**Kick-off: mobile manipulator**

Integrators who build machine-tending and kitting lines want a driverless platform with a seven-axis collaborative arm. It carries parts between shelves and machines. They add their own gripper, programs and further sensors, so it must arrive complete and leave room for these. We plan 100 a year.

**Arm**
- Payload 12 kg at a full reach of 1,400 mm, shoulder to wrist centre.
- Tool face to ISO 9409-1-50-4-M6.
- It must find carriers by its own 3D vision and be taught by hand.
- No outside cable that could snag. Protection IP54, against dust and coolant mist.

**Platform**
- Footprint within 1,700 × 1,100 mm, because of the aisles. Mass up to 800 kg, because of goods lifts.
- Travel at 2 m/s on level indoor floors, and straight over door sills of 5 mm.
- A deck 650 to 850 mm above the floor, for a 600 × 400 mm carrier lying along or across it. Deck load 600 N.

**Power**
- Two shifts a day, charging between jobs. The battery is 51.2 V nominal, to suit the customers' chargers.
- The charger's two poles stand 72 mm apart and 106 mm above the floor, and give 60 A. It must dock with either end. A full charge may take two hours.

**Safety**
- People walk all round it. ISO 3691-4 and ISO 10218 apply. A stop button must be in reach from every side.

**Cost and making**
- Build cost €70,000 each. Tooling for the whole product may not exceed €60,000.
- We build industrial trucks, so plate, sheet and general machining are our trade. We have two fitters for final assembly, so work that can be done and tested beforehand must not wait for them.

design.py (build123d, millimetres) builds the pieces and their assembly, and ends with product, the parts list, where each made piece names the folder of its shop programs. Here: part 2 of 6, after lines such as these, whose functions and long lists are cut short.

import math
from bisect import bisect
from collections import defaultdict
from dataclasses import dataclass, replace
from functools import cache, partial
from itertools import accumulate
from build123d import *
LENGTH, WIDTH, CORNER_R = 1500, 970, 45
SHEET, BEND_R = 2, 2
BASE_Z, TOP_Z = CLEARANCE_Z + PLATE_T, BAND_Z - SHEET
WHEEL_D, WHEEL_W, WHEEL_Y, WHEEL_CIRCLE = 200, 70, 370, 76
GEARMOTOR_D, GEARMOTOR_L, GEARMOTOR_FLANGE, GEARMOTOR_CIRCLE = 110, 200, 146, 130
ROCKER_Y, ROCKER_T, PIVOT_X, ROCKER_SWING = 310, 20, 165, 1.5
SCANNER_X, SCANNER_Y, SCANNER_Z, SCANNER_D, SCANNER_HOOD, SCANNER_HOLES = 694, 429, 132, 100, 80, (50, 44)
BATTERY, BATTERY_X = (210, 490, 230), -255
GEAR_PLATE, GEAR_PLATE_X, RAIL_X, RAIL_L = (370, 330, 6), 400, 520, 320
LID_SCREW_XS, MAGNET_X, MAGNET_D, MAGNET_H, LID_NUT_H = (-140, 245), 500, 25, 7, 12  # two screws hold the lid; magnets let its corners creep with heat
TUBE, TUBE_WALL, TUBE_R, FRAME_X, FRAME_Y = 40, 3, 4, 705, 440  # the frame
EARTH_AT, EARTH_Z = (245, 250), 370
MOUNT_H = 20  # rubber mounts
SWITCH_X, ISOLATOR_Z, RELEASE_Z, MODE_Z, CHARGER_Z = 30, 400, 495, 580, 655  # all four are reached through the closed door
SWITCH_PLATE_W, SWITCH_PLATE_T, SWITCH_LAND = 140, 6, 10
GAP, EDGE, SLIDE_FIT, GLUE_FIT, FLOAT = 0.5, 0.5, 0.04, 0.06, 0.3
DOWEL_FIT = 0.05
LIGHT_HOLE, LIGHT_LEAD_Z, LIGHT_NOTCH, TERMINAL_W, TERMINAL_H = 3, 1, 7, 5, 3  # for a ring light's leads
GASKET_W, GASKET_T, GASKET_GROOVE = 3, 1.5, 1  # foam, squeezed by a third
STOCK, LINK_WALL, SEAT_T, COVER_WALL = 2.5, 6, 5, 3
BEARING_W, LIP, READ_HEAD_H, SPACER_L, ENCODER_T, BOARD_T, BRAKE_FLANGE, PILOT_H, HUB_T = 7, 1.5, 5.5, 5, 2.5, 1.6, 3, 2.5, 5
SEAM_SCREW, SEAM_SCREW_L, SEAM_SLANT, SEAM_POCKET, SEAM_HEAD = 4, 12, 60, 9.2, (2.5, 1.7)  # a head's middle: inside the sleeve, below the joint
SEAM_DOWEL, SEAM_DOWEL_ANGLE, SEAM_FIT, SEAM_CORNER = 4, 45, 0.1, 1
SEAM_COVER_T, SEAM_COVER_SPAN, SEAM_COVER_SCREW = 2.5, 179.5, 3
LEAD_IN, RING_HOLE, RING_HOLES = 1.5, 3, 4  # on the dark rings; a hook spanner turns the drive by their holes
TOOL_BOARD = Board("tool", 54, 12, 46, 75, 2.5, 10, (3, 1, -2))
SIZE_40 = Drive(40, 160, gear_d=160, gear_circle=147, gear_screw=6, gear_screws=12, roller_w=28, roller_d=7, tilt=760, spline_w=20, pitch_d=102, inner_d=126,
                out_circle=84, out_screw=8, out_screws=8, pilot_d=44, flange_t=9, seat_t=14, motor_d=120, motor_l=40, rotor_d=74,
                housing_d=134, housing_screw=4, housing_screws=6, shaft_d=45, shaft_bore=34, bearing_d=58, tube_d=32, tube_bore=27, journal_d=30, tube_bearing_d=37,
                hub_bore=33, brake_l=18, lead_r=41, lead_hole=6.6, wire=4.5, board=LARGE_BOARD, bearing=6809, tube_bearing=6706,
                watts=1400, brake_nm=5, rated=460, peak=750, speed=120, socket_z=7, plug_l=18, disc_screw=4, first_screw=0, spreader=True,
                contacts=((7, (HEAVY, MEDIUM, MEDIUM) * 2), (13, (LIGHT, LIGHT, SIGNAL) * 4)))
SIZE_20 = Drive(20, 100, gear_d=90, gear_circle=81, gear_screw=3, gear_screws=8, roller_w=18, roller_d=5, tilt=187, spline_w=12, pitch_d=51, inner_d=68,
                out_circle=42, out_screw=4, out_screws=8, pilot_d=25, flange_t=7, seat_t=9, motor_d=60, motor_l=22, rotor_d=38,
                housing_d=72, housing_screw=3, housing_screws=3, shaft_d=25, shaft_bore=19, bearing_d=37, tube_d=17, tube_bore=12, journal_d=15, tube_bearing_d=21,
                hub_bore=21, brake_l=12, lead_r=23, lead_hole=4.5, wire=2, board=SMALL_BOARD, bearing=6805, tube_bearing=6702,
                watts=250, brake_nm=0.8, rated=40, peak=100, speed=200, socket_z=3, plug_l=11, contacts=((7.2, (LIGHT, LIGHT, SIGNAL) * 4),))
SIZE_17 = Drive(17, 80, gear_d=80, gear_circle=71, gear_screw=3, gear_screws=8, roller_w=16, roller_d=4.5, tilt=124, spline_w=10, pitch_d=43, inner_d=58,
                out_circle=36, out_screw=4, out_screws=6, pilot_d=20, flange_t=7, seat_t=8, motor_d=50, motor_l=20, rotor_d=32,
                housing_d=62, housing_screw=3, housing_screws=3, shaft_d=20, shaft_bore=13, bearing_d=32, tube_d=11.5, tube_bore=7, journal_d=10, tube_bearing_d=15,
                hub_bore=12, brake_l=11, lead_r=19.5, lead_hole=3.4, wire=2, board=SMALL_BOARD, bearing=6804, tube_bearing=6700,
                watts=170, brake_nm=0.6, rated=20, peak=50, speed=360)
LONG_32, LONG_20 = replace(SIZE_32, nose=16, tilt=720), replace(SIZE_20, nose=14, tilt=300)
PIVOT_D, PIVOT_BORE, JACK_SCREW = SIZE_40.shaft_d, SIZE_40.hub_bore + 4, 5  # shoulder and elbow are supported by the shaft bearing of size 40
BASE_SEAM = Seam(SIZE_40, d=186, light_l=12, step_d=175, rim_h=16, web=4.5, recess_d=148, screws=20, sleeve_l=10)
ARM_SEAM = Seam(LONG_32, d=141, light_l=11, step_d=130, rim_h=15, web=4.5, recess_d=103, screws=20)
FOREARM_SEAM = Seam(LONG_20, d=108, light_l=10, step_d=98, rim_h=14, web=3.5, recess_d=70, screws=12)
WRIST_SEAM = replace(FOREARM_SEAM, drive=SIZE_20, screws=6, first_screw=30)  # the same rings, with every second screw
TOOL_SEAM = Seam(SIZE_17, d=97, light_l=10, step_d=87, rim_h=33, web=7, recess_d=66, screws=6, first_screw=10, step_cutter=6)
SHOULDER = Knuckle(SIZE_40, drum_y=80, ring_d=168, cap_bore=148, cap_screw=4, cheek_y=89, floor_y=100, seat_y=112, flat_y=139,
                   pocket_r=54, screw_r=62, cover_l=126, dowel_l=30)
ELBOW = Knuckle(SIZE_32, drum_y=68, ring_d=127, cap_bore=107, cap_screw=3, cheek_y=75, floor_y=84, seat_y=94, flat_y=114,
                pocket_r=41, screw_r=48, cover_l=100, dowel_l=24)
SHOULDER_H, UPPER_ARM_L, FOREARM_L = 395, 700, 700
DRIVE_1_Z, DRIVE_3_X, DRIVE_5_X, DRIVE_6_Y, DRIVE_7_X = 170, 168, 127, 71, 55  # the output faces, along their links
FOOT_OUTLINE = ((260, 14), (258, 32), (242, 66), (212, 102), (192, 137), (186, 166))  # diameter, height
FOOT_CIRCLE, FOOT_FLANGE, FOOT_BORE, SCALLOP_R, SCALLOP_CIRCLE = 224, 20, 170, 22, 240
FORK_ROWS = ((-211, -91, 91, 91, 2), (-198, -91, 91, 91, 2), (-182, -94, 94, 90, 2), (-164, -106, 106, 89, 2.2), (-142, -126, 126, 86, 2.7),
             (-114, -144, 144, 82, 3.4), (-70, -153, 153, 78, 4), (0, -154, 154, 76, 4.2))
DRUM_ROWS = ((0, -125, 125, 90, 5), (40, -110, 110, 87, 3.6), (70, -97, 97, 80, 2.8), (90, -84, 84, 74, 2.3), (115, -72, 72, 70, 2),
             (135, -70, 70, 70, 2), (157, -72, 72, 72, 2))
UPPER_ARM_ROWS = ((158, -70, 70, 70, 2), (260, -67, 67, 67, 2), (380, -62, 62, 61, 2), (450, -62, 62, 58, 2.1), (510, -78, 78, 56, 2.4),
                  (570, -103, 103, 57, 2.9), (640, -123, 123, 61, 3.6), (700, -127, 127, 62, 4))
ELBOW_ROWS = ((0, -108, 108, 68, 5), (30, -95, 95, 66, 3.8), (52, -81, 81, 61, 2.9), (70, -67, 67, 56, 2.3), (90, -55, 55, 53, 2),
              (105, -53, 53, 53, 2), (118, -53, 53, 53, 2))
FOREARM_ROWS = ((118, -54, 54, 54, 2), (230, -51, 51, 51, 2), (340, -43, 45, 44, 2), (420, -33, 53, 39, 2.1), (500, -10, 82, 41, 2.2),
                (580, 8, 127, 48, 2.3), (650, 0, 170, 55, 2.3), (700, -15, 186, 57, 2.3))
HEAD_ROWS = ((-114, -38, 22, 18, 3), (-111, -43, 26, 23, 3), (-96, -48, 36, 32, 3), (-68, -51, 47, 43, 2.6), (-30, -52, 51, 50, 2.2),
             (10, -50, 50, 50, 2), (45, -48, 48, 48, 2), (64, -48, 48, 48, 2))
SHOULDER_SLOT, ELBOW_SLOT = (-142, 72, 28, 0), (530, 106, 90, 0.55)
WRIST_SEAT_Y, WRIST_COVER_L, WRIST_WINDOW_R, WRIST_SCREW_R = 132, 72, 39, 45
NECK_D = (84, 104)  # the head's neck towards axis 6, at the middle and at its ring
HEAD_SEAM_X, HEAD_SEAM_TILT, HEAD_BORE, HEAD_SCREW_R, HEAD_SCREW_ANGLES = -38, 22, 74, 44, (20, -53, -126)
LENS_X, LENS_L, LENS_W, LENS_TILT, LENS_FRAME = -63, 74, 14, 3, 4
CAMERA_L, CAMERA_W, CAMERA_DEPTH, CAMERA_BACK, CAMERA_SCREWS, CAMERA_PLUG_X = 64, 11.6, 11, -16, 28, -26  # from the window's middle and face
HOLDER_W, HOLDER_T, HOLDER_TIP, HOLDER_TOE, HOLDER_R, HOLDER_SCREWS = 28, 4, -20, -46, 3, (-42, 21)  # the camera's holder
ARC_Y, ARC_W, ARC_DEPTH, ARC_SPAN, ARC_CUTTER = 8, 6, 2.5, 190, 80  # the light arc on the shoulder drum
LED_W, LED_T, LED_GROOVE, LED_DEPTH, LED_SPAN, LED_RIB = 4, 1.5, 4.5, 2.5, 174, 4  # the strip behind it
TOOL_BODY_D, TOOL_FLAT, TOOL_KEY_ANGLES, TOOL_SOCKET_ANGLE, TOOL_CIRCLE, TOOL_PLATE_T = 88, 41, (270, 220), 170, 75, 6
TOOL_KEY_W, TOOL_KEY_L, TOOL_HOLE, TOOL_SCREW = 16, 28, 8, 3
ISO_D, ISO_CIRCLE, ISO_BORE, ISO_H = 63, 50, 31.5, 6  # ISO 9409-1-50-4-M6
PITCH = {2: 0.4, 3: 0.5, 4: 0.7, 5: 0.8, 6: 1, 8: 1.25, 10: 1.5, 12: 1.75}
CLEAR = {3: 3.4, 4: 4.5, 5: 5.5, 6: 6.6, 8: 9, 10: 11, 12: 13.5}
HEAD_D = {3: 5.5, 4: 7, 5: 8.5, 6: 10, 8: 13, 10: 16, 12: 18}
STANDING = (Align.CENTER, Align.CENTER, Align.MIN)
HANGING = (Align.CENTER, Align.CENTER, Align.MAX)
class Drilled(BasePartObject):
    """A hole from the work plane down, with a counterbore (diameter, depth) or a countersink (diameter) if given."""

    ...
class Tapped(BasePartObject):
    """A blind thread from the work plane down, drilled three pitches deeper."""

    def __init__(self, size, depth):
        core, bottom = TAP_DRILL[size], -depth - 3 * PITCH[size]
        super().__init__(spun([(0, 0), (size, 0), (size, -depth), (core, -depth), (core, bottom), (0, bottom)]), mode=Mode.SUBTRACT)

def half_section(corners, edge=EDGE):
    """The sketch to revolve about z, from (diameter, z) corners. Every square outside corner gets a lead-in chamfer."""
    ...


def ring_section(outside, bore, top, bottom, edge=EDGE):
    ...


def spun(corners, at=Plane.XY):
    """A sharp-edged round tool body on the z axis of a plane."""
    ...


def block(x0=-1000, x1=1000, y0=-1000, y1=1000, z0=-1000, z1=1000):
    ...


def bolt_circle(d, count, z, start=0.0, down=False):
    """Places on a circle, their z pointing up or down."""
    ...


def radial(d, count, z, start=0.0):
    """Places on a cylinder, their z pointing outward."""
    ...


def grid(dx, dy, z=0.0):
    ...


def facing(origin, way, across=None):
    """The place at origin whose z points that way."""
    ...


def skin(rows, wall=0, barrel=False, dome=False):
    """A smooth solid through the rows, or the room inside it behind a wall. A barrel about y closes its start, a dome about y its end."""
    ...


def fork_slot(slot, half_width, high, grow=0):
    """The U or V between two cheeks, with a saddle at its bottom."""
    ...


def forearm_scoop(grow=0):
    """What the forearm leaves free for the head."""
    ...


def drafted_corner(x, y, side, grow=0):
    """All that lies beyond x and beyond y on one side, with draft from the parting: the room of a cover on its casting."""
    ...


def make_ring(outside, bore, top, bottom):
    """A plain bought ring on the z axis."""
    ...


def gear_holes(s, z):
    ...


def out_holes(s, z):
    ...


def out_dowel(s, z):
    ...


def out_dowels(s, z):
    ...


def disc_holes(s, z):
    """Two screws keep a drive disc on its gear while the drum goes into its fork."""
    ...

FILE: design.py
# ---------------------------------------------------------------- Rings at the joints
def output_hub(s, z):
    """The corners with which a piece sits on a gear's output, from its bore out and up to z."""
    pilot = s.pilot_d - SLIDE_FIT
    return [(s.hub_bore, -PILOT_H), (pilot, -PILOT_H), (pilot, 0), (s.inner_d - 2, 0), (s.inner_d - 2, z)]


def seam_screws(j, sunk=0):
    """The heads of a seam's screws, or places further in along them."""
    inside, below = SEAM_HEAD
    return [place * Rot(0, SEAM_SLANT, 0) * Pos(0, 0, -sunk) for place in bolt_circle(j.sleeve_d - 2 * inside, j.screws, j.joint_z - below, j.first_screw)]


def seam_cover_screws(j, d):
    return radial(d, 4, j.joint_z - SEAM_COVER_SCREW, 45)


def seam_dowel(j, z):
    return bolt_circle((j.pilot_d + j.recess_d) / 2, 1, z, SEAM_DOWEL_ANGLE)[0]


SEAM_BRIM, SEAM_THREAD_START = (SEAM_POCKET - 2.24 * SEAM_SCREW) / 2, 2.5  # along a screw, from its head
SEAM_THREAD_L = SEAM_SCREW_L - SEAM_THREAD_START + 1.6 * PITCH[SEAM_SCREW]


def make_output_ring(j):
    """Bolted to the gear. The next link stands on its face, is centred by its rim and clocked by a dowel"""
    s, pilot = j.drive, j.pilot_d - SEAM_FIT
    step_z = s.gear_screw - GAP  # the web is as thick as the heads of the gear's screws allow
    with BuildPart() as ring:
        revolve(half_section([*output_hub(s, step_z), (s.gear_d - 2, step_z), (s.gear_d - 2, j.under_z), (pilot, j.under_z), (pilot, j.joint_z - SEAM_CORNER),
                              (pilot - 2 * SEAM_CORNER, j.joint_z), (j.recess_d, j.joint_z), (j.recess_d, j.floor_z),
                              (s.hub_bore + 4, j.floor_z), (s.hub_bore + 4, s.socket_z), (s.hub_bore, s.socket_z)]), Axis.Z)
        with Locations(*out_holes(s, j.floor_z)):
            Drilled(CLEAR[s.out_screw], j.floor_z)
        with Locations(out_dowel(s, j.floor_z)):
            Drilled(s.dowel_d + DOWEL_FIT, j.floor_z)
        with Locations(seam_dowel(j, j.joint_z)):
            Drilled(SEAM_DOWEL - 0.02, SEAM_DOWEL + 1)
        with Locations(*seam_screws(j, SEAM_THREAD_START)):
            Tapped(SEAM_SCREW, SEAM_THREAD_L)
    return ring.part


def make_seam_cover(j):
    """Half of a bright ring. It carries none of the arm's load."""
    with BuildPart() as cover:
        revolve(Rot(0, 0, 90 - SEAM_COVER_SPAN / 2) * ring_section(j.d, j.sleeve_d, j.rim_z, j.under_z, 0), Axis.Z, SEAM_COVER_SPAN)
        with Locations(*seam_cover_screws(j, j.d)[:2]):
            Drilled(CLEAR[SEAM_COVER_SCREW], SEAM_COVER_T + GAP, countersink=2.24 * SEAM_COVER_SCREW + 0.4)
    return cover.part


def make_light_ring(j):
    top, bore = j.drive.mouth_z, j.step_d + 0.2
    with BuildPart() as ring:
        revolve(half_section([(bore, top), (j.d, top), (j.d, j.shoulder_z), (j.d - 5, j.shoulder_z), (j.d - 5, top - 2), (bore, top - 2)], 0.3), Axis.Z)
    return ring.part


def make_ring_leds(j):
    return make_ring(j.step_d + 3, j.step_d + GLUE_FIT, LIGHT_LEAD_Z + 1.8, LIGHT_LEAD_Z - 2.2)


def make_lead_liner(wall):
    """Lines the hole from a light into its link"""
    with BuildPart() as bush:
        revolve(ring_section(LIGHT_HOLE - GLUE_FIT, 2.2, -0.1, 0.1 - wall, 0), Axis.Z)
    return bush.part


def make_light_bush(j):
    return make_lead_liner((j.step_d - j.drive.gear_d) / 2)


def ring_holes(k, bottom, top):
    return radial(k.ring_d, RING_HOLES, (bottom + top - LEAD_IN) / 2, 180 / RING_HOLES)


def make_drive_disc(k):
    """The dark ring between the gear's output and the driven cheek. Its recess takes the pivot hub's journal and the hub socket."""
    s, under, top, recess = k.drive, k.drive.gear_screw + GAP, k.disc_h, PIVOT_D + SLIDE_FIT
    with BuildPart() as disc:
        revolve(half_section([*output_hub(s, under), (k.ring_d, under), (k.ring_d, top - LEAD_IN), (k.ring_d - 2 * LEAD_IN, top), (recess, top),
                              (recess, s.socket_z), (s.hub_bore, s.socket_z)]), Axis.Z)
        with Locations(*out_holes(s, top)):
            Drilled(CLEAR[s.out_screw], top)
        with Locations(*out_dowels(s, top)):
            Drilled(s.dowel_d + DOWEL_FIT, top)
        with Locations(*disc_holes(s, top)):
            Drilled(CLEAR[s.disc_screw], top, counterbore=(HEAD_D[s.disc_screw] + 1, s.disc_screw + 1))
        with Locations(*ring_holes(k, under, top)):
            Drilled(RING_HOLE, RING_HOLE)
    return disc.part


def cap_holes(k, z):
    return bolt_circle(k.cap_circle, 6, z, 30)


def make_end_cap(k):
    """The dark ring on the drum's other end, which holds the support bearing. z = 0 is the drum's face."""
    s, top, spigot = SIZE_40, k.cap_h, k.cap_bore - 3 * SLIDE_FIT
    with BuildPart() as cap:
        revolve(half_section([(s.bearing_seat, top), (k.ring_d - 2 * LEAD_IN, top), (k.ring_d, top - LEAD_IN), (k.ring_d, 0), (spigot, 0), (spigot, -PILOT_H),
                              (s.bearing_d - 4, -PILOT_H), (s.bearing_d - 4, top - BEARING_W), (s.bearing_seat, top - BEARING_W)]), Axis.Z)
        with Locations(*cap_holes(k, top)):
            Drilled(CLEAR[k.cap_screw], top, counterbore=(HEAD_D[k.cap_screw] + 1, k.cap_screw + GAP))
        with Locations(*ring_holes(k, 0, top)):
            Drilled(RING_HOLE, RING_HOLE)
    return cap.part


def jack_holes(s):
    return bolt_circle(s.out_circle, 2, HUB_T, 90)


def make_pivot_hub(k):
    """Centres the drive disc in one cheek. In the other it is pushed dry into the support bearing, a j5 fit that takes 1 kN at most, and has room to centre itself
    there before it is screwed tight. Screws in its two jacking threads press on the cheek and draw it out"""
    s, tip = k.drive, k.cheek_y - k.floor_y - GAP - BEARING_W
    with BuildPart() as hub:
        revolve(half_section([(PIVOT_BORE, HUB_T), (k.hub_d, HUB_T), (k.hub_d, 0), (PIVOT_D, 0), (PIVOT_D, tip), (PIVOT_BORE, tip)]), Axis.Z)
        with Locations(*out_holes(s, HUB_T)):
            Drilled(CLEAR[s.out_screw], HUB_T)
        with Locations(*jack_holes(s)):
            Drilled(JACK_SCREW, HUB_T)
    return hub.part


TOOL_KEY_Z, TOOL_BOARD_Z = TOOL_SEAM.rim_z - 10, TOOL_SEAM.floor_z + SPACER_L
TOOL_LEDGE_Z = TOOL_KEY_Z - TOOL_KEY_W / 2 - 0.2  # where the flats end; the ledge keeps the keys square


def tool_fitting(angle, r=TOOL_FLAT):
    return radial(2 * r, 1, TOOL_KEY_Z, angle)[0]


def tool_holes(z):
    return bolt_circle(TOOL_CIRCLE, TOOL_SEAM.screws, z, TOOL_SEAM.first_screw)


def tool_dowel(z):
    return bolt_circle(TOOL_CIRCLE, 1, z, 40)[0]


def tool_board_holes(z):
    return bolt_circle(TOOL_BOARD.circle, 3, z, TOOL_BOARD.first_screw)


def make_tool_body():
    """The bright sleeve on axis 7, with flats for two hand-guiding keys and the tool socket."""
    j, s = TOOL_SEAM, SIZE_17
    with BuildPart() as body:
        revolve(half_section([*output_hub(s, j.under_z), (TOOL_BODY_D, j.under_z), (TOOL_BODY_D, j.rim_z), (j.recess_d, j.rim_z), (j.recess_d, j.floor_z), (s.hub_bore, j.floor_z)]), Axis.Z)
        with Locations(*out_holes(s, j.floor_z)):
            Drilled(CLEAR[s.out_screw], j.floor_z)
        with Locations(out_dowel(s, j.floor_z)):
            Drilled(s.dowel_d + DOWEL_FIT, j.floor_z)
        with Locations(*tool_holes(j.rim_z)):
            Tapped(TOOL_SCREW, 7)
        with Locations(tool_dowel(j.rim_z)):
            Drilled(3 - 0.02, 5)
        with Locations(*tool_board_holes(j.floor_z)):
            Drilled(3, j.floor_z)
        with Locations(*(tool_fitting(angle) for angle in (*TOOL_KEY_ANGLES, TOOL_SOCKET_ANGLE))):
            with Locations((TOOL_KEY_Z - TOOL_LEDGE_Z, 0)):
                Box(j.rim_z - TOOL_LEDGE_Z, 40, 5, align=(Align.MAX, Align.CENTER, Align.MIN), mode=Mode.SUBTRACT)
            Drilled(TOOL_HOLE, TOOL_FLAT - j.recess_d / 2 + 1)
    return body.part


def make_tool_flange():
    """ISO 9409-1-50-4-M6. z = 0 lies on the tool body."""
    top, spigot = TOOL_PLATE_T + ISO_H, TOOL_SEAM.recess_d - SLIDE_FIT
    with BuildPart() as flange:
        revolve(half_section([(0, top - 6), (ISO_BORE, top - 6), (ISO_BORE, top), (ISO_D, top), (ISO_D, TOOL_PLATE_T), (TOOL_BODY_D - 3, TOOL_PLATE_T), (TOOL_BODY_D - 3, 0),
                              (spigot, 0), (spigot, -PILOT_H), (0, -PILOT_H)]), Axis.Z)
        with Locations(*bolt_circle(ISO_CIRCLE, 4, top, 45)):
            Tapped(6, 9)
        with Locations((ISO_CIRCLE / 2, 0, top)):
            Drilled(6, 9)
        with Locations(*tool_holes(TOOL_PLATE_T)):
            Drilled(CLEAR[3], TOOL_PLATE_T, counterbore=(6.5, 3.5))
        with Locations(tool_dowel(TOOL_PLATE_T)):
            Drilled(3.02, TOOL_PLATE_T)
    return flange.part


def make_tool_key():
    """Pushed straight in, and glued."""
    with BuildPart() as key:
        with BuildSketch():
            RectangleRounded(TOOL_KEY_W, TOOL_KEY_L, 3)
        extrude(amount=2.5)
        Cylinder(4.5, 4, align=STANDING)
        Cylinder((TOOL_HOLE - GLUE_FIT) / 2, 12, align=HANGING)
    return key.part


def make_tool_socket():
    with BuildPart() as socket:
        revolve(half_section([(0, 2), (9, 2), (9, 6), (12, 6), (12, 3), (16, 3), (16, 0), (8, 0), (8, -12), (0, -12)], 0.3), Axis.Z)
    return socket.part


# ---------------------------------------------------------------- Cast links
# Where each drive's output face lies, in the coordinates of the link that holds it and of the link that it moves.
DRIVE_1 = Plane((0, 0, DRIVE_1_Z), x_dir=(0, 1, 0), z_dir=(0, 0, 1))
DRIVE_1_IN_FORK = Plane((DRIVE_1_Z - SHOULDER_H, 0, 0), x_dir=(0, 1, 0), z_dir=(1, 0, 0))
DRIVE_2 = Plane((0, -SHOULDER.out_y, 0), x_dir=(1, 0, 0), z_dir=(0, -1, 0))
DRIVE_3 = Plane((DRIVE_3_X, 0, 0), x_dir=(0, 1, 0), z_dir=(-1, 0, 0))
DRIVE_4 = Plane((0, -ELBOW.out_y, 0), x_dir=(1, 0, 0), z_dir=(0, -1, 0))
DRIVE_5 = Plane((DRIVE_5_X, 0, 0), x_dir=(0, 1, 0), z_dir=(-1, 0, 0))
DRIVE_6 = Plane((0, DRIVE_6_Y, 0), x_dir=(-1, 0, 0), z_dir=(0, -1, 0))
DRIVE_6_IN_FOREARM = Plane((FOREARM_L, DRIVE_6_Y, 0), x_dir=(-1, 0, 0), z_dir=(0, -1, 0))
DRIVE_7 = Plane((DRIVE_7_X, 0, 0), x_dir=(0, 1, 0), z_dir=(1, 0, 0))
HEAD_SEAM = Plane((HEAD_SEAM_X, 0, 0), x_dir=(-math.sin(math.radians(HEAD_SEAM_TILT)), math.cos(math.radians(HEAD_SEAM_TILT)), 0),
                  z_dir=(-math.cos(math.radians(HEAD_SEAM_TILT)), -math.sin(math.radians(HEAD_SEAM_TILT)), 0))
LENS = Plane((LENS_X, -50, 0), x_dir=(math.cos(math.radians(LENS_TILT)), -math.sin(math.radians(LENS_TILT)), 0),
             z_dir=(-math.sin(math.radians(LENS_TILT)), -math.cos(math.radians(LENS_TILT)), 0))


def side_plane(x, y, side):
    """On a link's side, with z outward and x along the link."""
    return Plane((x, side * y, 0), x_dir=(1, 0, 0), z_dir=(0, side, 0))


def on(plane, places):
    return [plane.location * place for place in places]


def seat_core(s, at):
    """A drive's seat as cast. A notch lets the cartridge in and out with its light leads."""
    bore, throat, back = s.gear_d - 2 * STOCK, s.seat_bore - 2 * STOCK, s.seat_z - s.seat_t - 1
    with BuildPart() as core:
        revolve(half_section([(0, s.mouth_z + 2 * STOCK), (bore, s.mouth_z + 2 * STOCK), (bore, s.seat_z + STOCK), (throat, s.seat_z + STOCK), (throat, back), (0, back)], 0), Axis.Z)
        with BuildSketch(Plane.XY.offset(back)):
            SlotCenterPoint((s.gear_circle / 4, 0), (s.gear_circle / 2, 0), LIGHT_NOTCH)
        extrude(amount=s.seat_z + STOCK - back)
    return at * core.part


def seat_collar(s, at, d=400):
    """The metal round a drive's seat."""
    return spun([(0, s.mouth_z + 60), (d, s.mouth_z + 60), (d, s.seat_z - s.seat_t), (0, s.seat_z - s.seat_t)], at)


def seat_bore(s, at, mouth_z):
    """A drive's seat as machined."""
    bore, back = s.gear_d + SLIDE_FIT, s.seat_z - s.seat_t - 2
    return spun([(0, mouth_z + 1), (bore + 3, mouth_z + 1), (bore, mouth_z - 0.5), (bore, s.seat_z), (s.seat_bore, s.seat_z), (s.seat_bore, back), (0, back)], at)


def light_step(j, at):
    """Faces a link's mouth and turns the step for its light ring."""
    top, mouth, sweep = j.drive.mouth_z + 10, j.drive.mouth_z, j.step_d + 2 * j.step_cutter + GAP
    return spun([(0, top), (sweep, top), (sweep, j.shoulder_z), (j.step_d, j.shoulder_z), (j.step_d, mouth), (0, mouth)], at)


def neck_stock(j, at):
    """The ring that is cast on a neck for its sleeve."""
    return spun([(0, j.cast_z), (j.d + 4, j.cast_z), (j.d + 4, j.neck_z - 2), (j.pilot_d, j.neck_z - GAP), (0, j.neck_z - GAP)], at)


def neck_core(j, at, depth=LINK_WALL + 1):
    mouth, floor = j.pilot_d - 2 * STOCK, j.joint_z - STOCK
    return spun([(0, j.cast_z - STOCK), (mouth, j.cast_z - STOCK), (mouth, floor), (j.neck_bore, floor), (j.neck_bore, j.neck_z + depth), (0, j.neck_z + depth)], at)


def neck_collar(j, at):
    return spun([(0, j.joint_z - 20), (j.d + 40, j.joint_z - 20), (j.d + 40, j.neck_z + LINK_WALL), (0, j.neck_z + LINK_WALL)], at)


def neck_sleeve(j, at):
    """Faces a link's neck, and cuts its sleeve and the socket for the output ring, whose corner is round."""
    tip = j.under_z
    with BuildPart() as cut:
        revolve(half_section([(0, tip - 10), (j.d + 6, tip - 10), (j.d + 6, j.neck_z), (j.sleeve_d, j.neck_z), (j.sleeve_d, tip),
                              (j.pilot_d + 2 * EDGE, tip), (j.pilot_d, tip + EDGE), (j.pilot_d, j.joint_z), (0, j.joint_z)], 0), Axis.Z)
        fillet(cut.edges().filter_by(GeomType.CIRCLE).filter_by_position(Axis.Z, j.joint_z - GAP, j.joint_z + GAP), SEAM_CORNER)
    return at * cut.part


def seat_holes(s, at):
    """Tool bodies: the threads for a drive."""
    return [spun([(0, 0), (s.gear_screw, 0), (s.gear_screw, -s.seat_t - 1), (0, -s.seat_t - 1)], Plane(place)) for place in on(at, gear_holes(s, s.seat_z))]


def light_lead_mouth(j, at):
    return at.location * radial(j.step_d, 1, LIGHT_LEAD_Z)[0]


def machined_mouth(j, at):
    """Tool bodies for all that is cut at a link's mouth."""
    deep = (j.step_d - j.drive.gear_d) / 2 + 1
    lead = spun([(0, 0.5), (LIGHT_HOLE, 0.5), (LIGHT_HOLE, -deep), (0, -deep)], Plane(light_lead_mouth(j, at)))
    return [light_step(j, at), seat_bore(j.drive, at, j.drive.mouth_z), *seat_holes(j.drive, at), lead]


def machined_neck(j, at):
    """Tool bodies for all that is cut at a link's neck."""
    hole = lambda d, depth, place: spun([(0, 0), (d, 0), (d, depth), (0, depth)], Plane(place))
    clear = CLEAR[SEAM_SCREW]
    pocket = [(0, 9), (SEAM_POCKET, 9), (SEAM_POCKET, SEAM_BRIM), (clear, SEAM_BRIM - (SEAM_POCKET - clear) / 2), (clear, -LINK_WALL), (0, -LINK_WALL)]
    return [neck_sleeve(j, at), hole(SEAM_DOWEL + DOWEL_FIT, SEAM_DOWEL + 2, at.location * seam_dowel(j, j.joint_z)),
            *(spun(pocket, Plane(place)) for place in on(at, seam_screws(j))),
            *(hole(SEAM_COVER_SCREW, -LINK_WALL - 1, place) for place in on(at, seam_cover_screws(j, j.sleeve_d + 1)))]


def scallop(place, grow=0):
    r = SCALLOP_R + grow
    return spun([(0, -grow), (2 * r - 6, -grow), (2 * r, 3 - grow), (2 * r + 8, 150), (0, 150)], Plane(place))


def foot_section(wall, bottom, top):
    """The foot's flared outline, drawn in by a wall."""
    flare = [Vector(d / 2 - wall, 0, z) for d, z in FOOT_OUTLINE]
    corners = [flare[-1], (flare[-1].X - 0.4, 0, top), (0, 0, top), (0, 0, bottom), (flare[0].X + 0.4, 0, bottom), flare[0]]
    return Face(Wire([Edge.make_spline(flare, [Vector(-0.025, 0, 1)] * 2), *(Edge.make_line(a, b) for a, b in zip(corners, corners[1:]))]))


@cache
def foot_outside():
    with BuildPart() as outside:
        revolve(foot_section(0, -STOCK, DRIVE_1_Z + SIZE_40.mouth_z + STOCK), Axis.Z)
        add([scallop(place) for place in bolt_circle(SCALLOP_CIRCLE, 4, FOOT_FLANGE, 45)], mode=Mode.SUBTRACT)
    return outside.part


@cache
def foot_room():
    with BuildPart() as room:
        revolve(foot_section(LINK_WALL + 1, 0, DRIVE_1_Z), Axis.Z)
        add(block(z1=FOOT_FLANGE / 2), mode=Mode.SUBTRACT)
        add(seat_collar(SIZE_40, DRIVE_1), mode=Mode.SUBTRACT)
        add([scallop(place, LINK_WALL + 1) for place in bolt_circle(SCALLOP_CIRCLE, 4, 0, 45)], mode=Mode.SUBTRACT)
        add(seat_core(SIZE_40, DRIVE_1))
        with Locations((0, 0, -2 * STOCK)):
            Cylinder(FOOT_BORE / 2 - STOCK, FOOT_FLANGE, align=STANDING)
    return room.part


def foot_dowels(z):
    return bolt_circle(FOOT_CIRCLE, 2, z)


def make_foot():
    with BuildPart() as foot:
        add(foot_outside())
        add(foot_room(), mode=Mode.SUBTRACT)
        add(block(z1=0), mode=Mode.SUBTRACT)
        add(machined_mouth(BASE_SEAM, DRIVE_1), mode=Mode.SUBTRACT)
        with Locations((0, 0, FOOT_FLANGE / 2 + 1)):
            Drilled(FOOT_BORE, FOOT_FLANGE)
        with Locations(*bolt_circle(FOOT_CIRCLE, 4, FOOT_FLANGE, 45)):
            Drilled(CLEAR[10], FOOT_FLANGE, counterbore=(20, 4))
        with Locations(*foot_dowels(FOOT_FLANGE / 2 + 1)):
            Drilled(8.1, FOOT_FLANGE)
    return foot.part


def cover_holes(r, length, at, z=0):
    """Four screws of a cover: two round its nose and two along its sides."""
    nose = r * math.sqrt(0.5)
    return on(at, [Pos(x, side * y, z) for x, y in ((nose, nose), (-0.55 * length, r - 1)) for side in (1, -1)])


def root_hole(k, at, z=0):
    """A cheek cover's fifth screw, at its root. It ends within the seat, under which the loom passes."""
    return at.location * Pos(7.5 - k.cover_l, 0, z)


def cheek_opening(k, grow=0):
    """The opening under a cheek's cover, about its axis."""
    reach = k.cover_l - k.pocket_r - 16
    with BuildSketch() as opening:
        with Locations((-reach / 2, 0)):
            SlotCenterToCenter(reach, 2 * (k.pocket_r + grow))
    return opening.sketch


def cheek_pocket(k, x, side, y0, y1):
    with BuildPart() as pocket:
        extrude(side_plane(x, y0, side) * cheek_opening(k), amount=y1 - y0)
    return pocket.part


def fork_outside(k, rows, slot):
    x, high = rows[-1][0], rows[0][3] + 12
    with BuildPart() as outside:
        add(skin(rows, dome=True))
        add(fork_slot(slot, k.cheek_y + 2, high), mode=Mode.SUBTRACT)
        add([drafted_corner(x - k.cover_l + STOCK, k.seat_y + STOCK, side) for side in (1, -1)], mode=Mode.SUBTRACT)
        add([spun([(0, -STOCK - 2), (k.hub_d + 2, -STOCK), (k.hub_d + 6, 6), (0, 6)], side_plane(x, k.cheek_y, side)) for side in (1, -1)])
    return outside.part


def fork_room(k, rows, slot, collar, core):
    x, high = rows[-1][0], rows[0][3] + 12
    with BuildPart() as room:
        add(skin(rows, LINK_WALL))
        add(block(x0=x - k.pocket_r - 12), mode=Mode.SUBTRACT)
        add(collar, mode=Mode.SUBTRACT)
        add(fork_slot(slot, k.cheek_y + 2, high, LINK_WALL), mode=Mode.SUBTRACT)
        for side in (1, -1):
            add(block(x0=x - k.cover_l - SEAT_T, y0=k.seat_y - SEAT_T) if side > 0 else block(x0=x - k.cover_l - SEAT_T, y1=SEAT_T - k.seat_y), mode=Mode.SUBTRACT)
        add([core, *(cheek_pocket(k, x, side, k.floor_y + 2, k.seat_y + 3 * STOCK) for side in (1, -1))])
    return room.part


def cheek_bore(side):
    return PIVOT_D + (1 if side > 0 else SLIDE_FIT)


def machined_cheeks(k, x):
    """Tool bodies: the pads' inner faces, cover seats, hub seats and their holes. The -y cheek is the driven one, and is dowelled to the gear."""
    s, cuts = k.drive, [block(x - k.hub_d / 2 - 6, x + k.hub_d / 2 + 6, -k.cheek_y, k.cheek_y)]
    through = k.cheek_y - k.floor_y - 1
    hole = lambda d, bottom, place: spun([(0, 0), (d, 0), (d, bottom), (0, bottom)], Plane(place))
    for side in (1, -1):
        seat, floor, bore = side_plane(x, k.seat_y, side), side_plane(x, k.floor_y, side), cheek_bore(side)
        cuts += [seat * block(x0=-k.cover_l, z0=0), hole(3, -SEAT_T - 1, root_hole(k, seat))]
        cuts += [spun([(0, 3), (k.hub_d + 2, 3), (k.hub_d + 2, 0), (bore + 2, 0), (bore, -1), (bore, through), (0, through)], floor)]
        cuts += [hole(s.out_screw if side > 0 else CLEAR[s.out_screw], through, place) for place in on(floor, out_holes(s, 0))]
    return cuts + [hole(s.dowel_d + DOWEL_FIT, through, place) for place in on(side_plane(x, k.floor_y, -1), out_dowels(s, 0))]


@cache
def shoulder_fork_outside():
    return fork_outside(SHOULDER, FORK_ROWS, SHOULDER_SLOT) + neck_stock(BASE_SEAM, DRIVE_1_IN_FORK)


@cache
def shoulder_fork_room():
    return fork_room(SHOULDER, FORK_ROWS, SHOULDER_SLOT, neck_collar(BASE_SEAM, DRIVE_1_IN_FORK), neck_core(BASE_SEAM, DRIVE_1_IN_FORK))


def make_shoulder_fork():
    with BuildPart() as fork:
        add(shoulder_fork_outside())
        add(shoulder_fork_room(), mode=Mode.SUBTRACT)
        add(machined_neck(BASE_SEAM, DRIVE_1_IN_FORK), mode=Mode.SUBTRACT)
        add(machined_cheeks(SHOULDER, 0), mode=Mode.SUBTRACT)
        with Locations(*(place for side in (1, -1) for place in cover_holes(SHOULDER.screw_r, SHOULDER.cover_l, side_plane(0, SHOULDER.seat_y, side)))):
            Tapped(3, 7)
    return fork.part


@cache
def upper_arm_outside():
    return fork_outside(ELBOW, UPPER_ARM_ROWS, ELBOW_SLOT)


@cache
def upper_arm_room():
    return fork_room(ELBOW, UPPER_ARM_ROWS, ELBOW_SLOT, seat_collar(LONG_32, DRIVE_3), seat_core(LONG_32, DRIVE_3))


def make_upper_arm():
    with BuildPart() as arm:
        add(upper_arm_outside())
        add(upper_arm_room(), mode=Mode.SUBTRACT)
        add(machined_mouth(ARM_SEAM, DRIVE_3), mode=Mode.SUBTRACT)
        add(machined_cheeks(ELBOW, UPPER_ARM_L), mode=Mode.SUBTRACT)
        with Locations(*(place for side in (1, -1) for place in cover_holes(ELBOW.screw_r, ELBOW.cover_l, side_plane(UPPER_ARM_L, ELBOW.seat_y, side)))):
            Tapped(3, 7)
    return arm.part


def drum_outside(k, rows, seam, neck_at):
    with BuildPart() as outside:
        add([skin(rows, barrel=True), neck_stock(seam, neck_at)])
        add([drafted_corner(-200, k.drum_y + STOCK, side) for side in (1, -1)], mode=Mode.SUBTRACT)
    return outside.part


CAP_COLLAR = 9  # the ring in a drum that takes the end cap's screws


def drum_room(k, rows, drive_at, seam, neck_at):
    s = k.drive
    with BuildPart() as room:
        add(skin(rows, LINK_WALL - 1, barrel=True))
        add(block(y0=k.drum_y - CAP_COLLAR), mode=Mode.SUBTRACT)
        add(block(y1=CAP_COLLAR - k.drum_y), mode=Mode.SUBTRACT)
        add(seat_collar(s, drive_at, s.gear_d + 2 * (LINK_WALL + 2)), mode=Mode.SUBTRACT)
        add(neck_collar(seam, neck_at), mode=Mode.SUBTRACT)
        add([seat_core(s, drive_at), neck_core(seam, neck_at)])
        add(spun([(0, 3 * STOCK), (k.cap_bore - 2 * STOCK, 3 * STOCK), (k.cap_bore - 2 * STOCK, -CAP_COLLAR - 1), (0, -CAP_COLLAR - 1)], side_plane(0, k.drum_y, 1)))
    return room.part


def machined_drum(k, drive_at):
    """Tool bodies: both end faces, the drive's seat and the end cap's bore."""
    s, cap = k.drive, side_plane(0, k.drum_y, 1)
    bore = spun([(0, 1), (k.cap_bore + 3, 1), (k.cap_bore, -0.5), (k.cap_bore, -CAP_COLLAR - 2), (0, -CAP_COLLAR - 2)], cap)
    threads = [spun([(0, 0), (k.cap_screw, 0), (k.cap_screw, -CAP_COLLAR - 1), (0, -CAP_COLLAR - 1)], Plane(place)) for place in on(cap, cap_holes(k, 0))]
    return [block(y0=k.drum_y), block(y1=-k.drum_y), seat_bore(s, drive_at, s.gear_screw), *seat_holes(s, drive_at), bore, *threads]


@cache
def shoulder_drum_outside():
    return drum_outside(SHOULDER, DRUM_ROWS, ARM_SEAM, DRIVE_3)


ARC_AT = Plane((0, ARC_Y, 0), x_dir=(-1, 0, 0), z_dir=(0, -1, 0))
ARC_R = DRUM_ROWS[0][3] - ARC_DEPTH
LED_R = ARC_R - LED_DEPTH
ARC_LEAD_AT = facing((-LED_R, ARC_Y, 0), (-1, 0, 0))
ARC_GROOVES = ((ARC_R, ARC_SPAN, ARC_W), (LED_R, LED_SPAN, LED_GROOVE))  # floor, angle and width


@cache
def shoulder_drum_room():
    """A rib lies behind the light arc's grooves."""
    with BuildPart() as rib:
        with BuildSketch(ARC_AT):
            SlotArc(Edge.make_circle(LED_R + 2, start_angle=-ARC_SPAN / 2, end_angle=ARC_SPAN / 2), 2 * (LED_RIB + 2))
        extrude(amount=2 * ARC_W, both=True)
    return drum_room(SHOULDER, DRUM_ROWS, DRIVE_2, ARM_SEAM, DRIVE_3) - rib.part


def make_shoulder_drum():
    with BuildPart() as drum:
        add(shoulder_drum_outside())
        add(shoulder_drum_room(), mode=Mode.SUBTRACT)
        add(machined_drum(SHOULDER, DRIVE_2), mode=Mode.SUBTRACT)
        add(machined_neck(ARM_SEAM, DRIVE_3), mode=Mode.SUBTRACT)
        for r, span, width in ARC_GROOVES:
            with BuildSketch(ARC_AT):  # the groove runs out with the disc cutter
                SlotArc(Edge.make_circle(r + ARC_CUTTER / 2, start_angle=-span / 2, end_angle=span / 2), ARC_CUTTER)
            extrude(amount=width / 2, both=True, mode=Mode.SUBTRACT)
        with Locations(ARC_LEAD_AT):
            Drilled(LIGHT_HOLE, LED_RIB + 1)
    return drum.part


def make_arc_leds():
    with BuildPart() as strip:
        with BuildSketch():
            SlotArc(Edge.make_circle(LED_R + LED_T / 2 + GLUE_FIT / 2, start_angle=-LED_SPAN / 2, end_angle=LED_SPAN / 2), LED_T)
        extrude(amount=LED_W / 2, both=True)
    return strip.part

def make_light_arc():
    with BuildPart() as arc:
        with BuildSketch():
            SlotArc(Edge.make_circle(ARC_R + 1.55, start_angle=-ARC_SPAN / 2, end_angle=ARC_SPAN / 2), 3)
        extrude(amount=ARC_W / 2, both=True)
    return arc.part


@cache
def elbow_body_outside():
    return drum_outside(ELBOW, ELBOW_ROWS, FOREARM_SEAM, DRIVE_5)


@cache
def elbow_body_room():
    return drum_room(ELBOW, ELBOW_ROWS, DRIVE_4, FOREARM_SEAM, DRIVE_5)


def make_elbow_body():
    with BuildPart() as body:
        add(elbow_body_outside())
        add(elbow_body_room(), mode=Mode.SUBTRACT)
        add(machined_drum(ELBOW, DRIVE_4), mode=Mode.SUBTRACT)
        add(machined_neck(FOREARM_SEAM, DRIVE_5), mode=Mode.SUBTRACT)
    return body.part


WRIST_SEAT = side_plane(FOREARM_L, WRIST_SEAT_Y, 1)


@cache
def forearm_outside():
    j = WRIST_SEAM
    with BuildPart() as outside:
        add(skin(FOREARM_ROWS, dome=True))
        add(forearm_scoop(), mode=Mode.SUBTRACT)
        add(drafted_corner(FOREARM_L - WRIST_COVER_L + STOCK, WRIST_SEAT_Y + STOCK, 1), mode=Mode.SUBTRACT)
        add(spun([(0, SIZE_20.mouth_z + STOCK + 1), (j.d - 3, SIZE_20.mouth_z + STOCK), (j.d - 2, j.shoulder_z - 8), (0, j.shoulder_z - 8)], DRIVE_6_IN_FOREARM))
    return outside.part


@cache
def forearm_room():
    wall = LINK_WALL - 1
    with BuildPart() as room:
        add(skin(FOREARM_ROWS, wall, dome=True))
        add(forearm_scoop(wall + 1), mode=Mode.SUBTRACT)
        add(block(x0=FOREARM_L - WRIST_COVER_L - wall, y0=WRIST_SEAT_Y - 7), mode=Mode.SUBTRACT)
        add(seat_collar(LONG_20, DRIVE_5), mode=Mode.SUBTRACT)
        add(seat_collar(SIZE_20, DRIVE_6_IN_FOREARM, SIZE_20.gear_d + 22), mode=Mode.SUBTRACT)
        add([seat_core(LONG_20, DRIVE_5), seat_core(SIZE_20, DRIVE_6_IN_FOREARM)])
        add(wrist_window(-9, 3 * STOCK))
    return room.part


def wrist_opening(grow=0):
    """The opening under the wrist cover: round the motor of axis 6, and a way for the harness beside it."""
    with BuildSketch() as opening:
        Circle(WRIST_WINDOW_R + grow)
        with Locations((-WRIST_WINDOW_R, 0)):
            RectangleRounded(2 * (WRIST_COVER_L - WRIST_WINDOW_R - 6 + grow), 36 + 2 * grow, 8 + grow)
    return opening.sketch


def wrist_window(z0, z1):
    with BuildPart() as window:
        extrude(WRIST_SEAT.offset(z0) * wrist_opening(), amount=z1 - z0)
    return window.part


def wrist_cover_holes(z=0):
    return on(WRIST_SEAT, [Pos(WRIST_SCREW_R * math.cos(math.radians(a)), WRIST_SCREW_R * math.sin(math.radians(a)), z) for a in (45, 135, 225, 315)])


def make_forearm():
    with BuildPart() as forearm:
        add(forearm_outside())
        add(forearm_room(), mode=Mode.SUBTRACT)
        add(machined_mouth(FOREARM_SEAM, DRIVE_5), mode=Mode.SUBTRACT)
        add(machined_mouth(WRIST_SEAM, DRIVE_6_IN_FOREARM), mode=Mode.SUBTRACT)
        add(WRIST_SEAT * block(x0=-WRIST_COVER_L, z0=0), mode=Mode.SUBTRACT)
        with Locations(*wrist_cover_holes()):
            Drilled(3, 8)
    return forearm.part


@cache
def wrist_housing_outside():
    j = WRIST_SEAM
    with BuildPart() as outside:
        add(skin(HEAD_ROWS))
        add(HEAD_SEAM * block(z0=STOCK), mode=Mode.SUBTRACT)
        add(spun([(0, j.joint_z), (NECK_D[1], j.joint_z), (NECK_D[1], j.neck_z), (NECK_D[0], DRIVE_6_Y - 8), (0, DRIVE_6_Y - 8)], DRIVE_6))
        add(neck_stock(j, DRIVE_6))
    return outside.part


@cache
def wrist_housing_room():
    j = WRIST_SEAM
    with BuildPart() as room:
        add(skin(HEAD_ROWS, LINK_WALL - 1))
        add(HEAD_SEAM * block(z0=-7), mode=Mode.SUBTRACT)
        add(seat_collar(SIZE_17, DRIVE_7), mode=Mode.SUBTRACT)
        add(seat_core(SIZE_17, DRIVE_7))
        add(spun([(0, 3 * STOCK), (HEAD_BORE - 2 * STOCK, 3 * STOCK), (HEAD_BORE - 2 * STOCK, -9), (0, -9)], HEAD_SEAM))
        add(neck_core(j, DRIVE_6, 3))
        with BuildSketch(DRIVE_6.offset(j.neck_z)):  # the harness's way from axis 6 to the board of axis 7
            with Locations((11, 0)):
                SlotCenterToCenter(18, 28)
        extrude(amount=16)
    return room.part


def head_holes(z=0):
    return on(HEAD_SEAM, [Rot(0, 0, angle) * Pos(HEAD_SCREW_R, 0, z) for angle in HEAD_SCREW_ANGLES])


def holder_holes(z=0):
    return on(HEAD_SEAM, [Pos(HOLDER_SCREWS[0], side * HOLDER_SCREWS[1] / 2, z) for side in (1, -1)])


def head_opening(grow=0):
    """The opening in the head shell's floor: round the board of axis 7, and round the foot of the camera's holder."""
    with BuildSketch() as opening:
        Circle(HEAD_BORE / 2 + grow)
        RectangleRounded(1 + grow - HOLDER_TOE, HOLDER_W + 2 + 2 * grow, 2 + grow, align=(Align.MAX, Align.CENTER))
    return opening.sketch


def make_wrist_housing():
    with BuildPart() as housing:
        add(wrist_housing_outside())
        add(wrist_housing_room(), mode=Mode.SUBTRACT)
        add(machined_mouth(TOOL_SEAM, DRIVE_7), mode=Mode.SUBTRACT)
        add(machined_neck(WRIST_SEAM, DRIVE_6), mode=Mode.SUBTRACT)
        add(HEAD_SEAM * block(z0=0), mode=Mode.SUBTRACT)
        with Locations(HEAD_SEAM):
            Drilled(HEAD_BORE, 8)
        with Locations(*head_holes(), *holder_holes()):
            Drilled(3, 8)
    return housing.part


# ---------------------------------------------------------------- Printed covers of the arm
COVER_SCREW_SEAT = 4


def make_gasket(opening):
    """Foam at its free thickness. z = 0 is the casting's seat; the cover's groove is shallower than the foam."""
    with BuildPart() as gasket:
        with BuildSketch(Plane.XY.offset(GASKET_GROOVE)):
            add(opening(FLOAT + GASKET_W))
            add(opening(FLOAT), mode=Mode.SUBTRACT)
        extrude(amount=-GASKET_T)
    return gasket.part


def gasket_seat(opening, seat):
    """Tool bodies: the way through a cover's floor, and the groove for its gasket."""
    return [seat * Solid.extrude(Pos(0, 0, -1) * opening(grow).face(), (0, 0, depth + 1)) for grow, depth in ((0, COVER_WALL + 0.1), (GASKET_W + 2 * FLOAT, GASKET_GROOVE))]


def cover(rows, x, seat_y, flat_y, length, holes, opening):
    """The +y side of a link's end, cut from its skin and hollowed, with a floor that takes the gasket and a boss for each screw."""
    with BuildPart() as hollow:
        add(skin(rows, COVER_WALL, dome=True) & block(x0=x - length + GAP + COVER_WALL, y0=seat_y + COVER_WALL, y1=flat_y - COVER_WALL))
        with Locations(*holes):
            Cylinder(5, 120, mode=Mode.SUBTRACT)
    with BuildPart() as shell:
        add(skin(rows, dome=True) & block(x0=x - length + GAP, y0=seat_y, y1=flat_y))
        add(gasket_seat(opening, side_plane(x, seat_y, 1)), mode=Mode.SUBTRACT)
        add(hollow.part, mode=Mode.SUBTRACT)
        with Locations(*(place * Pos(0, 0, 60) for place in holes)):
            Drilled(CLEAR[3], 60, counterbore=(6.5, 60 - COVER_SCREW_SEAT))
    return shell.part


def make_cheek_cover(k, rows):
    x, seat = rows[-1][0], side_plane(rows[-1][0], k.seat_y, 1)
    return cover(rows, x, k.seat_y, k.flat_y, k.cover_l, [*cover_holes(k.screw_r, k.cover_l, seat), root_hole(k, seat)], partial(cheek_opening, k))


def make_cheek_gasket(k):
    return make_gasket(partial(cheek_opening, k))


def make_wrist_cover():
    return cover(FOREARM_ROWS, FOREARM_L, WRIST_SEAT_Y, FOREARM_ROWS[-1][2] - 1, WRIST_COVER_L, wrist_cover_holes(), wrist_opening)


def make_head_shell():
    """The sensor head: it closes over the camera without touching it, and a slot at the top lets sound reach the microphones."""
    # The slot is closed by a bonded acoustic membrane, which is left out
    with BuildPart() as hollow:
        add(skin(((HEAD_ROWS[0][0] + 4, *HEAD_ROWS[1][1:]), *HEAD_ROWS[2:]), COVER_WALL) & HEAD_SEAM * block(z0=COVER_WALL))
        with Locations(*head_holes()):
            Cylinder(5, 200, mode=Mode.SUBTRACT)
        with BuildSketch(LENS.offset(5)):
            SlotOverall(LENS_L + 3, LENS_W + 3)
        extrude(amount=-5 - LENS_FRAME, mode=Mode.SUBTRACT)
    with BuildPart() as shell:
        add(skin(HEAD_ROWS) & HEAD_SEAM * block(z0=0))
        add(gasket_seat(head_opening, HEAD_SEAM), mode=Mode.SUBTRACT)
        add(hollow.part, mode=Mode.SUBTRACT)
        with Locations(*head_holes(100)):
            Drilled(CLEAR[3], 100, counterbore=(6.5, 100 - COVER_SCREW_SEAT))
        with BuildSketch(LENS.offset(5)):
            SlotOverall(LENS_L + 0.4, LENS_W + 0.4)
        extrude(amount=-5 - SHEET, mode=Mode.SUBTRACT)
        with BuildSketch(LENS):
            SlotOverall(LENS_L - 2, LENS_W - 2)
        extrude(amount=-LENS_FRAME - 1, mode=Mode.SUBTRACT)
        with BuildSketch(Plane.XY.offset(-40)):
            with Locations((HEAD_ROWS[2][0] - 8, -20)):
                SlotOverall(28, 2, rotation=90)
        extrude(amount=30, mode=Mode.SUBTRACT)
    return shell.part


def make_lens_window():
    with BuildPart() as window:
        with BuildSketch():
            SlotOverall(LENS_L, LENS_W)
        extrude(amount=SHEET)
    return window.part


def camera_holes(z):
    return [Pos(side * CAMERA_SCREWS / 2, 0, z) * Rot(180, 0, 0) for side in (1, -1)]


def make_camera():
    """z = 0 is its back"""
    with BuildPart() as camera:
        with BuildSketch():
            SlotOverall(CAMERA_L, CAMERA_W)
        extrude(amount=CAMERA_DEPTH)
        with Locations(*((x, 0, CAMERA_DEPTH) for x in (-27, -9, 9, 27))):
            Drilled(6, 1)
        with Locations(*camera_holes(0)):
            Drilled(3, 5)
    return camera.part


def holder_section():
    """An L: its foot lies on the wrist housing's seam, its arm behind the camera."""
    def meet(depth, lift):
        return Axis(LENS.from_local_coords((0, 0, depth)), LENS.x_dir).intersect(HEAD_SEAM.offset(lift)).center()

    back = CAMERA_BACK - HOLDER_T
    tip = [LENS.from_local_coords((HOLDER_TIP, 0, depth)) for depth in (back, CAMERA_BACK)]
    toe = [HEAD_SEAM.from_local_coords((HOLDER_TOE, 0, lift)) for lift in (HOLDER_T, 0)]
    knee = meet(CAMERA_BACK, HOLDER_T)
    with BuildSketch() as section:
        Polygon(*((corner.X, corner.Y) for corner in (*tip, knee, *toe, meet(back, 0))), align=None)
        fillet(section.vertices().sort_by_distance(knee)[0], HOLDER_R)
    return section.sketch


def make_camera_holder():
    """Leads the camera's 3 W into the wrist housing, at 1.6 K/W with heat-sink paste on both faces"""
    with BuildPart() as holder:
        extrude(holder_section(), amount=HOLDER_W / 2, both=True)
        with Locations(*holder_holes(HOLDER_T), *on(LENS, camera_holes(CAMERA_BACK - HOLDER_T))):
            Drilled(CLEAR[3], HOLDER_T)
    return holder.part


# ---------------------------------------------------------------- Bought equipment
@dataclass(frozen=True)
class Unit:
    """A bought box: its size, where it stands, and the screws through its ears (0 if it clips on the rail)."""

    name: str
    bought: str
    size: tuple
    at: tuple
    screw: int
    screws: int
    grams: int

    def holes(self):
        xs = (0,) if self.screws == 2 else (20 - self.size[0] / 2, self.size[0] / 2 - 20)
        return [Pos(x, side * (self.size[1] / 2 + 1.5 * self.screw + 1), EAR_T) for x in xs for side in (1, -1)]

    def places(self):
        return [Pos(self.at) * hole for hole in self.holes()]

    shroud_d = property(lambda unit: unit.size[0] - 4)

    def terminal(self, x=0, y=0):
        return Vector(self.at) + Vector(x, y, self.size[2])


EAR_T, GEAR_PLATE_Z, RAIL_H = 3, BASE_Z + GEAR_PLATE[2], 7.5
FUSE = Unit("Main fuse", "fuse 125 A 80 V in its holder", (40, 90, 45), (-415, -100, BASE_Z), 5, 2, 250)
MINUS_BAR = Unit("Minus bar", "insulated bus bar 150 A with six studs", (40, 90, 30), (-415, 100, BASE_Z), 5, 2, 200)
TRACTION_FUSES = Unit("Traction fuses", "fuse block 80 V with two fuses of 50 A", (44, 70, 40), (-480, -105, BASE_Z), 5, 2, 220)
CONTROL_FUSE = Unit("Control fuse", "fuse 10 A 80 V in its holder", (24, 50, 35), (-480, 110, BASE_Z), 5, 2, 60)
CONTACTORS = [Unit("Contactor", "DC contactor 150 A 60 V with precharge and mirror contact, coil 24 V", (60, 70, 65), (-555, y, BASE_Z), 5, 2, 500) for y in (105, -105)]
CHARGE_SWITCHES = [Unit("Charge contactor", "two-pole DC contactor 80 A 60 V, coil 24 V", (50, 50, 50), (x, 0, BASE_Z), 5, 2, 300) for x in (-555, -480)]  # rear port, front port
TRACTION = [Unit("Traction drive", "servo drive 48 V 40 A, 100 A peak, with CANopen, safe stop 1, brake output and brake release input", (160, 100, 55), (320, y, GEAR_PLATE_Z), 5, 4, 900) for y in (-85, 85)]
COMPUTER = Unit("Computer", "rail computer 24 V 40 W with Ethernet switch, CAN and a GMSL2 camera input", (120, 70, 120), (RAIL_X, -115, GEAR_PLATE_Z), 0, 0, 1400)
SAFETY = Unit("Safety controller", "two-channel safety controller 24 V with mode and enabling inputs and fused distribution terminals", (110, 110, 110), (RAIL_X, -20, GEAR_PLATE_Z), 0, 0, 900)
CONVERTER = Unit("Converter", "DC converter 48 V to 24 V 240 W", (120, 60, 115), (RAIL_X, 70, GEAR_PLATE_Z), 0, 0, 800)
RADIO = Unit("Radio", "WLAN and 5G client 24 V 6 W", (100, 35, 90), (RAIL_X, 125, GEAR_PLATE_Z), 0, 0, 350)
CONTROLLER = Unit("Arm controller", "robot controller 230 V with safety inputs, two tested safe outputs of 12 V 1 A, brake chopper and a joint bus of 48 V 100 A, 200 A peak, on eight fused outputs",
                  (570, 590, 250), (-340, 0, TOP_Z + MOUNT_H), 8, 4, 35000)
INVERTER = Unit("Inverter", "sine inverter 48 V to 230 V 5 kW, 10 kW peak, with 25 A breaker and residual-current trip", (270, 420, 98), (525, 0, TOP_Z + MOUNT_H), 8, 4, 10500)
EARTH_BAR = Unit("Earth bar", "earth terminal block, six poles of 6 mm2, bonded through its feet", (24, 60, 20), (*EARTH_AT, TOP_Z), 5, 2, 90)
POWER_UNITS, RAIL_UNITS = [FUSE, MINUS_BAR, TRACTION_FUSES, CONTROL_FUSE, *CONTACTORS, *CHARGE_SWITCHES], [COMPUTER, SAFETY, CONVERTER, RADIO]
# These four stand on the switch plate, with their terminals at the back.
SWITCH_PLANE = Plane((SWITCH_X, FRAME_Y - TUBE + TUBE_R + SWITCH_PLATE_T, 0), x_dir=(0, 0, 1), z_dir=(0, 1, 0))
ISOLATOR = Unit("Isolator", "switch-disconnector 200 A 60 V DC with padlockable handle", (80, 80, 50), (ISOLATOR_Z, 0, 0), 5, 2, 600)
RELEASE = Unit("Brake release", "brake release unit with selector, hold-to-run button and standby battery, 24 V and 48 V 60 W", (80, 80, 50), (RELEASE_Z, 0, 0), 5, 2, 550)
MODE = Unit("Mode selector", "two-channel key selector for automatic and hand guiding, with a socket for a three-position enabling switch, 24 V 0.1 A", (60, 80, 50), (MODE_Z, 0, 0), 5, 2, 300)
CHARGER = Unit("Charging socket", "touch-proof socket for a hand-held charger, 60 V 60 A", (60, 80, 50), (CHARGER_Z, 0, 0), 5, 2, 280)
SWITCHES, SHROUD_H = (ISOLATOR, RELEASE, MODE, CHARGER), WIDTH / 2 - SWITCH_PLANE.origin.Y - ISOLATOR.size[2]


def make_unit(unit):
    length, width, height = unit.size
    with BuildPart() as box:
        with BuildSketch(Plane.XY.offset(0 if unit.screw else 4)):
            RectangleRounded(length, width, 4)
        extrude(amount=height - (0 if unit.screw else 4))
        chamfer(box.edges().group_by(Axis.Z)[-1], 2)
        if unit.screw:
            Box(length - 8, width + 6 * unit.screw + 2, EAR_T, align=STANDING)
            with Locations(*unit.holes()):
                Drilled(CLEAR[unit.screw], EAR_T)
        else:  # the clip for a 35 mm rail, EN 60715
            add([block(-16.8, 16.8, z1=RAIL_H), block(-17.55, 17.55, z0=RAIL_H - 1.05, z1=RAIL_H)], mode=Mode.SUBTRACT)
    return box.part


def make_switch(unit, *sockets):
    """Its shroud ends flush with the door. Within it stand the sockets for plugs and keys, each (y, diameter)."""
    with BuildPart() as switch:
        add(make_unit(unit))
        revolve(ring_section(unit.shroud_d, unit.shroud_d - 6, unit.size[2] + SHROUD_H, unit.size[2] - 2, 0), Axis.Z)
        for y, d in sockets:
            add(Pos(0, y, unit.size[2]) * make_ring(d, d / 2, SHROUD_H / 2, -1))
    return switch.part


def make_isolator_handle():
    with BuildPart() as handle:
        Cylinder(ISOLATOR.shroud_d / 2 - 4, 4, align=STANDING)
        with BuildSketch():
            SlotOverall(ISOLATOR.shroud_d - 14, 12)
        extrude(amount=SHROUD_H - 1)
        with Locations(facing((20, 6, SHROUD_H / 2 + 2), (0, 1, 0))):  # for the padlock
            Drilled(8, 12)
    return handle.part


def make_release_knob():
    return make_ring(30, 0, SHROUD_H - 6, 0)


ANTENNA_T = 6


def make_antenna():
    with BuildPart() as antenna:
        with BuildSketch():
            RectangleRounded(90, 40, 4)
        extrude(amount=ANTENNA_T)
    return antenna.part


def make_lid_nut():
    with BuildPart() as nut:
        revolve(half_section([(10, 0), (38, 0), (38, -1.5), (17, -1.5), (17, -LID_NUT_H), (10, -LID_NUT_H)], 0), Axis.Z)
    return nut.part


RAIL_HOLES = [Pos(0, side * (RAIL_L / 2 - 20), 1) for side in (1, -1)]


def make_rail():
    with BuildPart() as rail:  # EN 60715, 35 x 7.5
        with BuildSketch(Plane.XZ):
            Polygon((0, 0), (13.5, 0), (13.5, RAIL_H - 1), (17.5, RAIL_H - 1), (17.5, RAIL_H), (12.5, RAIL_H), (12.5, 1), (0, 1), align=None)
            mirror(about=Plane.YZ)
        extrude(amount=RAIL_L / 2, both=True)
        with Locations(*RAIL_HOLES):
            Drilled(CLEAR[5], 1)
    return rail.part


def make_battery():
    with BuildPart() as battery:
        with BuildSketch():
            RectangleRounded(BATTERY[0], BATTERY[1], 8)
        extrude(amount=BATTERY[2])
        chamfer(battery.edges().filter_by(Plane.XY), 3)
        with Locations(*(facing((-BATTERY[0] / 2, y, BATTERY_POLE_Z), (-1, 0, 0)) for y in BATTERY_POLE_YS)):
            Cylinder(10, 8, align=STANDING)
    return battery.part


BATTERY_POLE_YS, BATTERY_POLE_Z = (-120, -40, 40, 120), 170
SCANNER_BODY_H, SCANNER_H = 40, 76


def make_scanner():
    """Its x points into the platform."""
    with BuildPart() as scanner:
        with BuildSketch():
            Circle(SCANNER_D / 2)
            with Locations((SCANNER_D / 4, 0)):
                RectangleRounded(SCANNER_D / 2 + 4, SCANNER_HOOD, 5)
        extrude(amount=SCANNER_BODY_H)
        revolve(half_section([(0, SCANNER_BODY_H), (SCANNER_HOOD - 14, SCANNER_BODY_H), (SCANNER_HOOD, SCANNER_H - 4), (SCANNER_HOOD, SCANNER_H), (0, SCANNER_H)]), Axis.Z)
        with Locations(*(place * Rot(180, 0, 0) for place in grid(*SCANNER_HOLES))):
            Drilled(5, 10)
    return scanner.part


GEARMOTOR_FLANGE_T, WHEEL_WEB = 10, 12
HUB_Z = WHEEL_Y - ROCKER_Y + ROCKER_T / 2  # the wheel's seat, from the rocker's inner face


def make_gearmotor():
    """Case of the wheel drive. z = 0 lies on the rocker's inner face."""
    with BuildPart() as case:
        revolve(half_section([(0, -GEARMOTOR_L), (GEARMOTOR_D - 20, -GEARMOTOR_L), (GEARMOTOR_D - 20, 40 - GEARMOTOR_L), (GEARMOTOR_D, 40 - GEARMOTOR_L), (GEARMOTOR_D, -GEARMOTOR_FLANGE_T),
                              (GEARMOTOR_FLANGE, -GEARMOTOR_FLANGE_T), (GEARMOTOR_FLANGE, 0), (GEARMOTOR_D, 0), (GEARMOTOR_D, HUB_Z - 21), (60.2, HUB_Z - 21), (60.2, 0), (0, 0)], 1), Axis.Z)
        with Locations(*bolt_circle(GEARMOTOR_CIRCLE, 6, 0)):
            Drilled(CLEAR[8], GEARMOTOR_FLANGE_T)
    return case.part


def make_gearmotor_hub():
    with BuildPart() as hub:
        revolve(half_section([(0, 0.2), (60, 0.2), (60, HUB_Z - 20.8), (100, HUB_Z - 20.8), (100, HUB_Z), (50, HUB_Z), (50, HUB_Z + 8), (0, HUB_Z + 8)], 1), Axis.Z)
        with Locations(*bolt_circle(WHEEL_CIRCLE, 6, HUB_Z)):
            Drilled(8, 16)
    return hub.part


def make_wheel_centre():
    rim, half = WHEEL_D - 30, WHEEL_W / 2
    with BuildPart() as wheel:
        revolve(half_section([(50.05, 0), (rim - 24, 0), (rim - 20, -half), (rim, -half), (rim, half), (rim - 20, half), (rim - 24, WHEEL_WEB), (50.05, WHEEL_WEB)], 1), Axis.Z)
        with Locations(*bolt_circle(WHEEL_CIRCLE, 6, WHEEL_WEB)):
            Drilled(CLEAR[8], WHEEL_WEB)
    return wheel.part


def make_tyre():
    with BuildPart() as tyre:
        revolve(ring_section(WHEEL_D, WHEEL_D - 30, WHEEL_W / 2, -WHEEL_W / 2, 3), Axis.Z)
    return tyre.part


CASTOR_PLATE_T, CASTOR_RACE_D, CASTOR_W = 8, 96, 50
